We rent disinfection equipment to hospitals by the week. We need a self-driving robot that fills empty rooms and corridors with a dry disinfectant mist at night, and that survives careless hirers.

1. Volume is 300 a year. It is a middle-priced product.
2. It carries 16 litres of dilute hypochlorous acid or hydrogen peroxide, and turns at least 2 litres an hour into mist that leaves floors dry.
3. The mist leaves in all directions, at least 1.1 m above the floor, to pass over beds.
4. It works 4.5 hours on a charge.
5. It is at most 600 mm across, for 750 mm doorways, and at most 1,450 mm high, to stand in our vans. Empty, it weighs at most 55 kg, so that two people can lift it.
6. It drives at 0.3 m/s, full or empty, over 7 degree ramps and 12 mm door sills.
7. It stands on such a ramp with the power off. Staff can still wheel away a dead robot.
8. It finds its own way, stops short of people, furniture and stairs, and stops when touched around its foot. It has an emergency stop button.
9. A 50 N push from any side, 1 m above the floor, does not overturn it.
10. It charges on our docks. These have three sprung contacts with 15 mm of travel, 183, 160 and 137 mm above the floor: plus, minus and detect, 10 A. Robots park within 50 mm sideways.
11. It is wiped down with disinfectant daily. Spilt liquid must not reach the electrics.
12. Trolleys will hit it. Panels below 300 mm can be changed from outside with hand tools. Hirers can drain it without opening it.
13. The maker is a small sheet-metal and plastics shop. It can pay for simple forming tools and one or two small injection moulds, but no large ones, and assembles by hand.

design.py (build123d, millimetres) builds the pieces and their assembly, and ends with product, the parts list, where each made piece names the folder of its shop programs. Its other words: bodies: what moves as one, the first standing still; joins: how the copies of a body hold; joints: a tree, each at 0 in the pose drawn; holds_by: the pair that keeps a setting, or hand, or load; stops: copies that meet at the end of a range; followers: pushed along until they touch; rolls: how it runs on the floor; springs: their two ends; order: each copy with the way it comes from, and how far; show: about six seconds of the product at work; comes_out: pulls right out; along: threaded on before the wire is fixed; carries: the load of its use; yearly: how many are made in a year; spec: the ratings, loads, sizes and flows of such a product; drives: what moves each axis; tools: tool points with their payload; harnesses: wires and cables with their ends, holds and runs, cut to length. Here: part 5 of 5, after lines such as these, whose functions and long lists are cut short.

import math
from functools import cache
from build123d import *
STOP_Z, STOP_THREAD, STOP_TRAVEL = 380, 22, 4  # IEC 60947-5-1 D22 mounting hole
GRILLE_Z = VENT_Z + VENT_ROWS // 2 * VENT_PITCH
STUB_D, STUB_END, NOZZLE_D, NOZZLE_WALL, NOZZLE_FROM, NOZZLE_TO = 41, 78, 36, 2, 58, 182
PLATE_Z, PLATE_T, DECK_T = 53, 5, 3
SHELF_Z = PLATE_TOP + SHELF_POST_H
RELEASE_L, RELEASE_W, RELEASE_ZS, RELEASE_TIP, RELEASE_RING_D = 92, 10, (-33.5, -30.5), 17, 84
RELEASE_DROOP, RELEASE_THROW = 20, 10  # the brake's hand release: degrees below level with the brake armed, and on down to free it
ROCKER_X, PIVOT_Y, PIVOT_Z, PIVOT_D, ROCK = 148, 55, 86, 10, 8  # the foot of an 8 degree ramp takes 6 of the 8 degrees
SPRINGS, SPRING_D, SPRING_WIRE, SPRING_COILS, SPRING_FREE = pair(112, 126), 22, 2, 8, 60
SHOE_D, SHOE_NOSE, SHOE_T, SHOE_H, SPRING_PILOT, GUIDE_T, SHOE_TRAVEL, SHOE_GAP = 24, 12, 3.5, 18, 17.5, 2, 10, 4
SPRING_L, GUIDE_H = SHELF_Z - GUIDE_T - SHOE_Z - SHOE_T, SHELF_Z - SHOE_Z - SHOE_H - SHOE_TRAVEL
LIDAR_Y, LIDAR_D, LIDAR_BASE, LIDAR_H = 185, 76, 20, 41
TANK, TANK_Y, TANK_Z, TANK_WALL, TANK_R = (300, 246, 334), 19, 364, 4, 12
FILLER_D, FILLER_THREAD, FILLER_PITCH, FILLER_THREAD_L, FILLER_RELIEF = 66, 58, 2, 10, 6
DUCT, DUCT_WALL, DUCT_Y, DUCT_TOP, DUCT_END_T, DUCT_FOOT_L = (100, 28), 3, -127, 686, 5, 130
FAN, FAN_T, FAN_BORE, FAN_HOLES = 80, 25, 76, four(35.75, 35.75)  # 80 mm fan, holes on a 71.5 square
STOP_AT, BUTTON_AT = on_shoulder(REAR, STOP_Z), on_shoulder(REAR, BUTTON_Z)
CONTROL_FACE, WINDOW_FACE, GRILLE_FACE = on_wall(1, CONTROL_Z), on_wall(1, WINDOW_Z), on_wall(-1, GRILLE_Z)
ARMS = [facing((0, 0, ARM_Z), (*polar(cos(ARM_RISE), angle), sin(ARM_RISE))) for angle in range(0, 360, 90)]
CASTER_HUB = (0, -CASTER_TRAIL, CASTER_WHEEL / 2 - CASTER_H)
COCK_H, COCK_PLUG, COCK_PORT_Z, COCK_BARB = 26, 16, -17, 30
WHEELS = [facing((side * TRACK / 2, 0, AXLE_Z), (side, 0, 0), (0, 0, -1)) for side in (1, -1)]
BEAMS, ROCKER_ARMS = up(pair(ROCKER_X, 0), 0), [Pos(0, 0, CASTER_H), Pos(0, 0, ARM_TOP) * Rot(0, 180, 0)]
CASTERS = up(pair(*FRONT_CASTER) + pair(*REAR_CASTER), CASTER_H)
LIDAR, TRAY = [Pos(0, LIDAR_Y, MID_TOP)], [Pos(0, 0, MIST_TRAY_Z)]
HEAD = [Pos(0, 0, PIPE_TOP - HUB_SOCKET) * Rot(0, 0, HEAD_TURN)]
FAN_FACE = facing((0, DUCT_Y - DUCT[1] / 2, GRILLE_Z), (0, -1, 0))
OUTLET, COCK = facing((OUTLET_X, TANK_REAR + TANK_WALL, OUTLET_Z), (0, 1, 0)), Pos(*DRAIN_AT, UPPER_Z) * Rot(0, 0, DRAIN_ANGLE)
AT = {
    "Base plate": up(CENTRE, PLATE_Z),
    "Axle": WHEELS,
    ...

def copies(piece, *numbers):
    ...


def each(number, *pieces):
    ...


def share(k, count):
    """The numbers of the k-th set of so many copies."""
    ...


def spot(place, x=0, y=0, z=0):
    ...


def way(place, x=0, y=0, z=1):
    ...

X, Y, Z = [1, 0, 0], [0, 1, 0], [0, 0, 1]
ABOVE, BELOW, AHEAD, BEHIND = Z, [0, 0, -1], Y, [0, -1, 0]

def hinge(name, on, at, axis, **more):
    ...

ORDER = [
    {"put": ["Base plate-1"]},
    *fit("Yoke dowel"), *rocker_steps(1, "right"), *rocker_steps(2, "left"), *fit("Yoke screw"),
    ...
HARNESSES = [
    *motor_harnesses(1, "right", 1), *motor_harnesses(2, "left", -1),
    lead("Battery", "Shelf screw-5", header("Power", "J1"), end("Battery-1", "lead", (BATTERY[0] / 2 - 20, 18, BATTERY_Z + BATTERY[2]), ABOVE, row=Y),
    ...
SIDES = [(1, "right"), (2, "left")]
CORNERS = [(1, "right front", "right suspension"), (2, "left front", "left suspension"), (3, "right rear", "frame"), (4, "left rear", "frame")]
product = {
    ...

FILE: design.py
    "joints": [*[hinge(f"{side} suspension", "frame", spot(BEAMS[k - 1], 0, PIVOT_Y, PIVOT_Z), X, range=[-ROCK, ROCK]) for k, side in SIDES],
               *[hinge(f"{side} wheel", f"{side} suspension", spot(WHEELS[k - 1]), X) for k, side in SIDES],
               *[hinge(f"{side} release", f"{side} suspension", spot(WHEELS[k - 1], z=RELEASE_ZS[0]), X, range=[0, RELEASE_THROW], holds_by=each(k, "Brake release", "Brake body"))
                 for k, side in SIDES],
               *[{"name": f"{side} shoe", "type": "slide", "on": "frame", "moves": f"{side} shoe", "at": [*SPRINGS[k - 1], SHELF_Z - GUIDE_H / 2], "axis": Z, "range": [0, SHOE_TRAVEL]}
                 for k, side in SIDES],
               *[hinge(f"{corner} swivel", on, spot(CASTERS[k - 1], z=-11), Z) for k, corner, on in CORNERS],
               *[hinge(f"{corner} caster", f"{corner} swivel", spot(CASTERS[k - 1], *CASTER_HUB), X) for k, corner, _ in CORNERS],
               hinge("drain", "frame", spot(COCK, z=COCK_PORT_Z), Z, range=[0, 90], holds_by=each(1, "Drain lever", "Drain cock")),
               {"name": "filler", "type": "screw", "on": "frame", "moves": "filler", "at": spot(AT["Filler cap"][0]), "axis": Z, "pitch": FILLER_PITCH,
                "range": [0, 360 * (FILLER_THREAD_L + 2) / FILLER_PITCH], "comes_out": True},
               hinge("lidar", "frame", spot(LIDAR[0], z=DECK_T + LIDAR_BASE + 4), Z), hinge("fan", "frame", spot(FAN_FACE, z=FAN_T / 2), BEHIND),
               hinge("knob", "frame", spot(CONTROL_FACE), way(CONTROL_FACE), range=[-135, 135], holds_by=each(1, "Pot shaft", "Potentiometer")),
               {"name": "stop", "type": "slide", "on": "frame", "moves": "stop", "at": spot(STOP_AT), "axis": way(STOP_AT, z=-1), "range": [0, STOP_TRAVEL],
                "holds_by": each(1, "Stop mushroom", "Stop switch")}],
    "stops": [*[{"joint": f"{side} suspension", "at": at, "between": [buffer, "Shelf-1"]} for k, side in SIDES for at, buffer in zip((ROCK, -ROCK), copies("Buffer", *share(k, 2)))],
              *[{"joint": f"{side} shoe", "at": 0, "between": [f"Spring screw-{k}", "Shelf-1"]} for k, side in SIDES],
              *[{"joint": f"{side} shoe", "at": SHOE_TRAVEL, "between": each(k, "Spring shoe", "Spring guide")} for k, side in SIDES]],
    "followers": [{"joint": f"{side} shoe", "between": each(k, "Spring shoe", "Caster arm"), "toward": -1} for k, side in SIDES],
    "springs": [{"copy": f"Rocker spring-{k}", "from": [f"{side} shoe", spot(AT["Rocker spring"][k - 1])], "to": ["frame", spot(AT["Rocker spring"][k - 1], z=SPRING_L)]} for k, side in SIDES],
    "rolls": {"along": Y, "wheels": [[f"{side} wheel", f"Tyre-{k}"] for k, side in SIDES] + [[f"{corner} caster", f"Caster wheel-{k}"] for k, corner, _ in CORNERS]},
    "drives": [*[{"joint": f"{side} wheel", "by": each(k, "Stator", "Magnet ring"), "rated": 5, "peak": 9, "speed": 246, "brake": True} for k, side in SIDES],
               {"joint": "lidar", "by": each(1, "Lidar base", "Lidar head"), "rated": 0.01, "peak": 0.02, "speed": 3600},
               {"joint": "fan", "by": each(1, "Fan frame", "Fan rotor"), "rated": 0.006, "peak": 0.012, "speed": 49500}],
    "tools": [{"on": "Tank-1", "at": [0, TANK_Y, TANK_Z + 130], "payload_kg": 16}],
    "carries": [{"on": ["Tank-1"], "newtons": 160}],
    "harnesses": HARNESSES,
    "order": ORDER,
    "show": [{"light": True, "seconds": 0.5}, {"move": {"knob": 135, "lidar": 360}, "seconds": 1},
             {"move": {"roll": 600, "lidar": 1440, "fan": 2880}, "seconds": 2, "steady": True},
             {"move": {**{f"{corner} swivel": 180 for _, corner, _ in CORNERS}, "lidar": 1800, "fan": 3960}, "seconds": 0.7},
             {"move": {"roll": 0, "lidar": 2880, "fan": 6840}, "seconds": 2, "steady": True}],
    "spec": {"grams": 48400, "size": [534, 534, 1285], "volts": 25.6, "watts": 220, "run_hours": 4.5,
             "flows": [{"of": "air", "bar": 0.002, "in": [0, DUCT_Y, GRILLE_Z], "out": spot(HEAD[0] * ARMS[0], z=NOZZLE_TO - 5), "bore": 15}]},
}
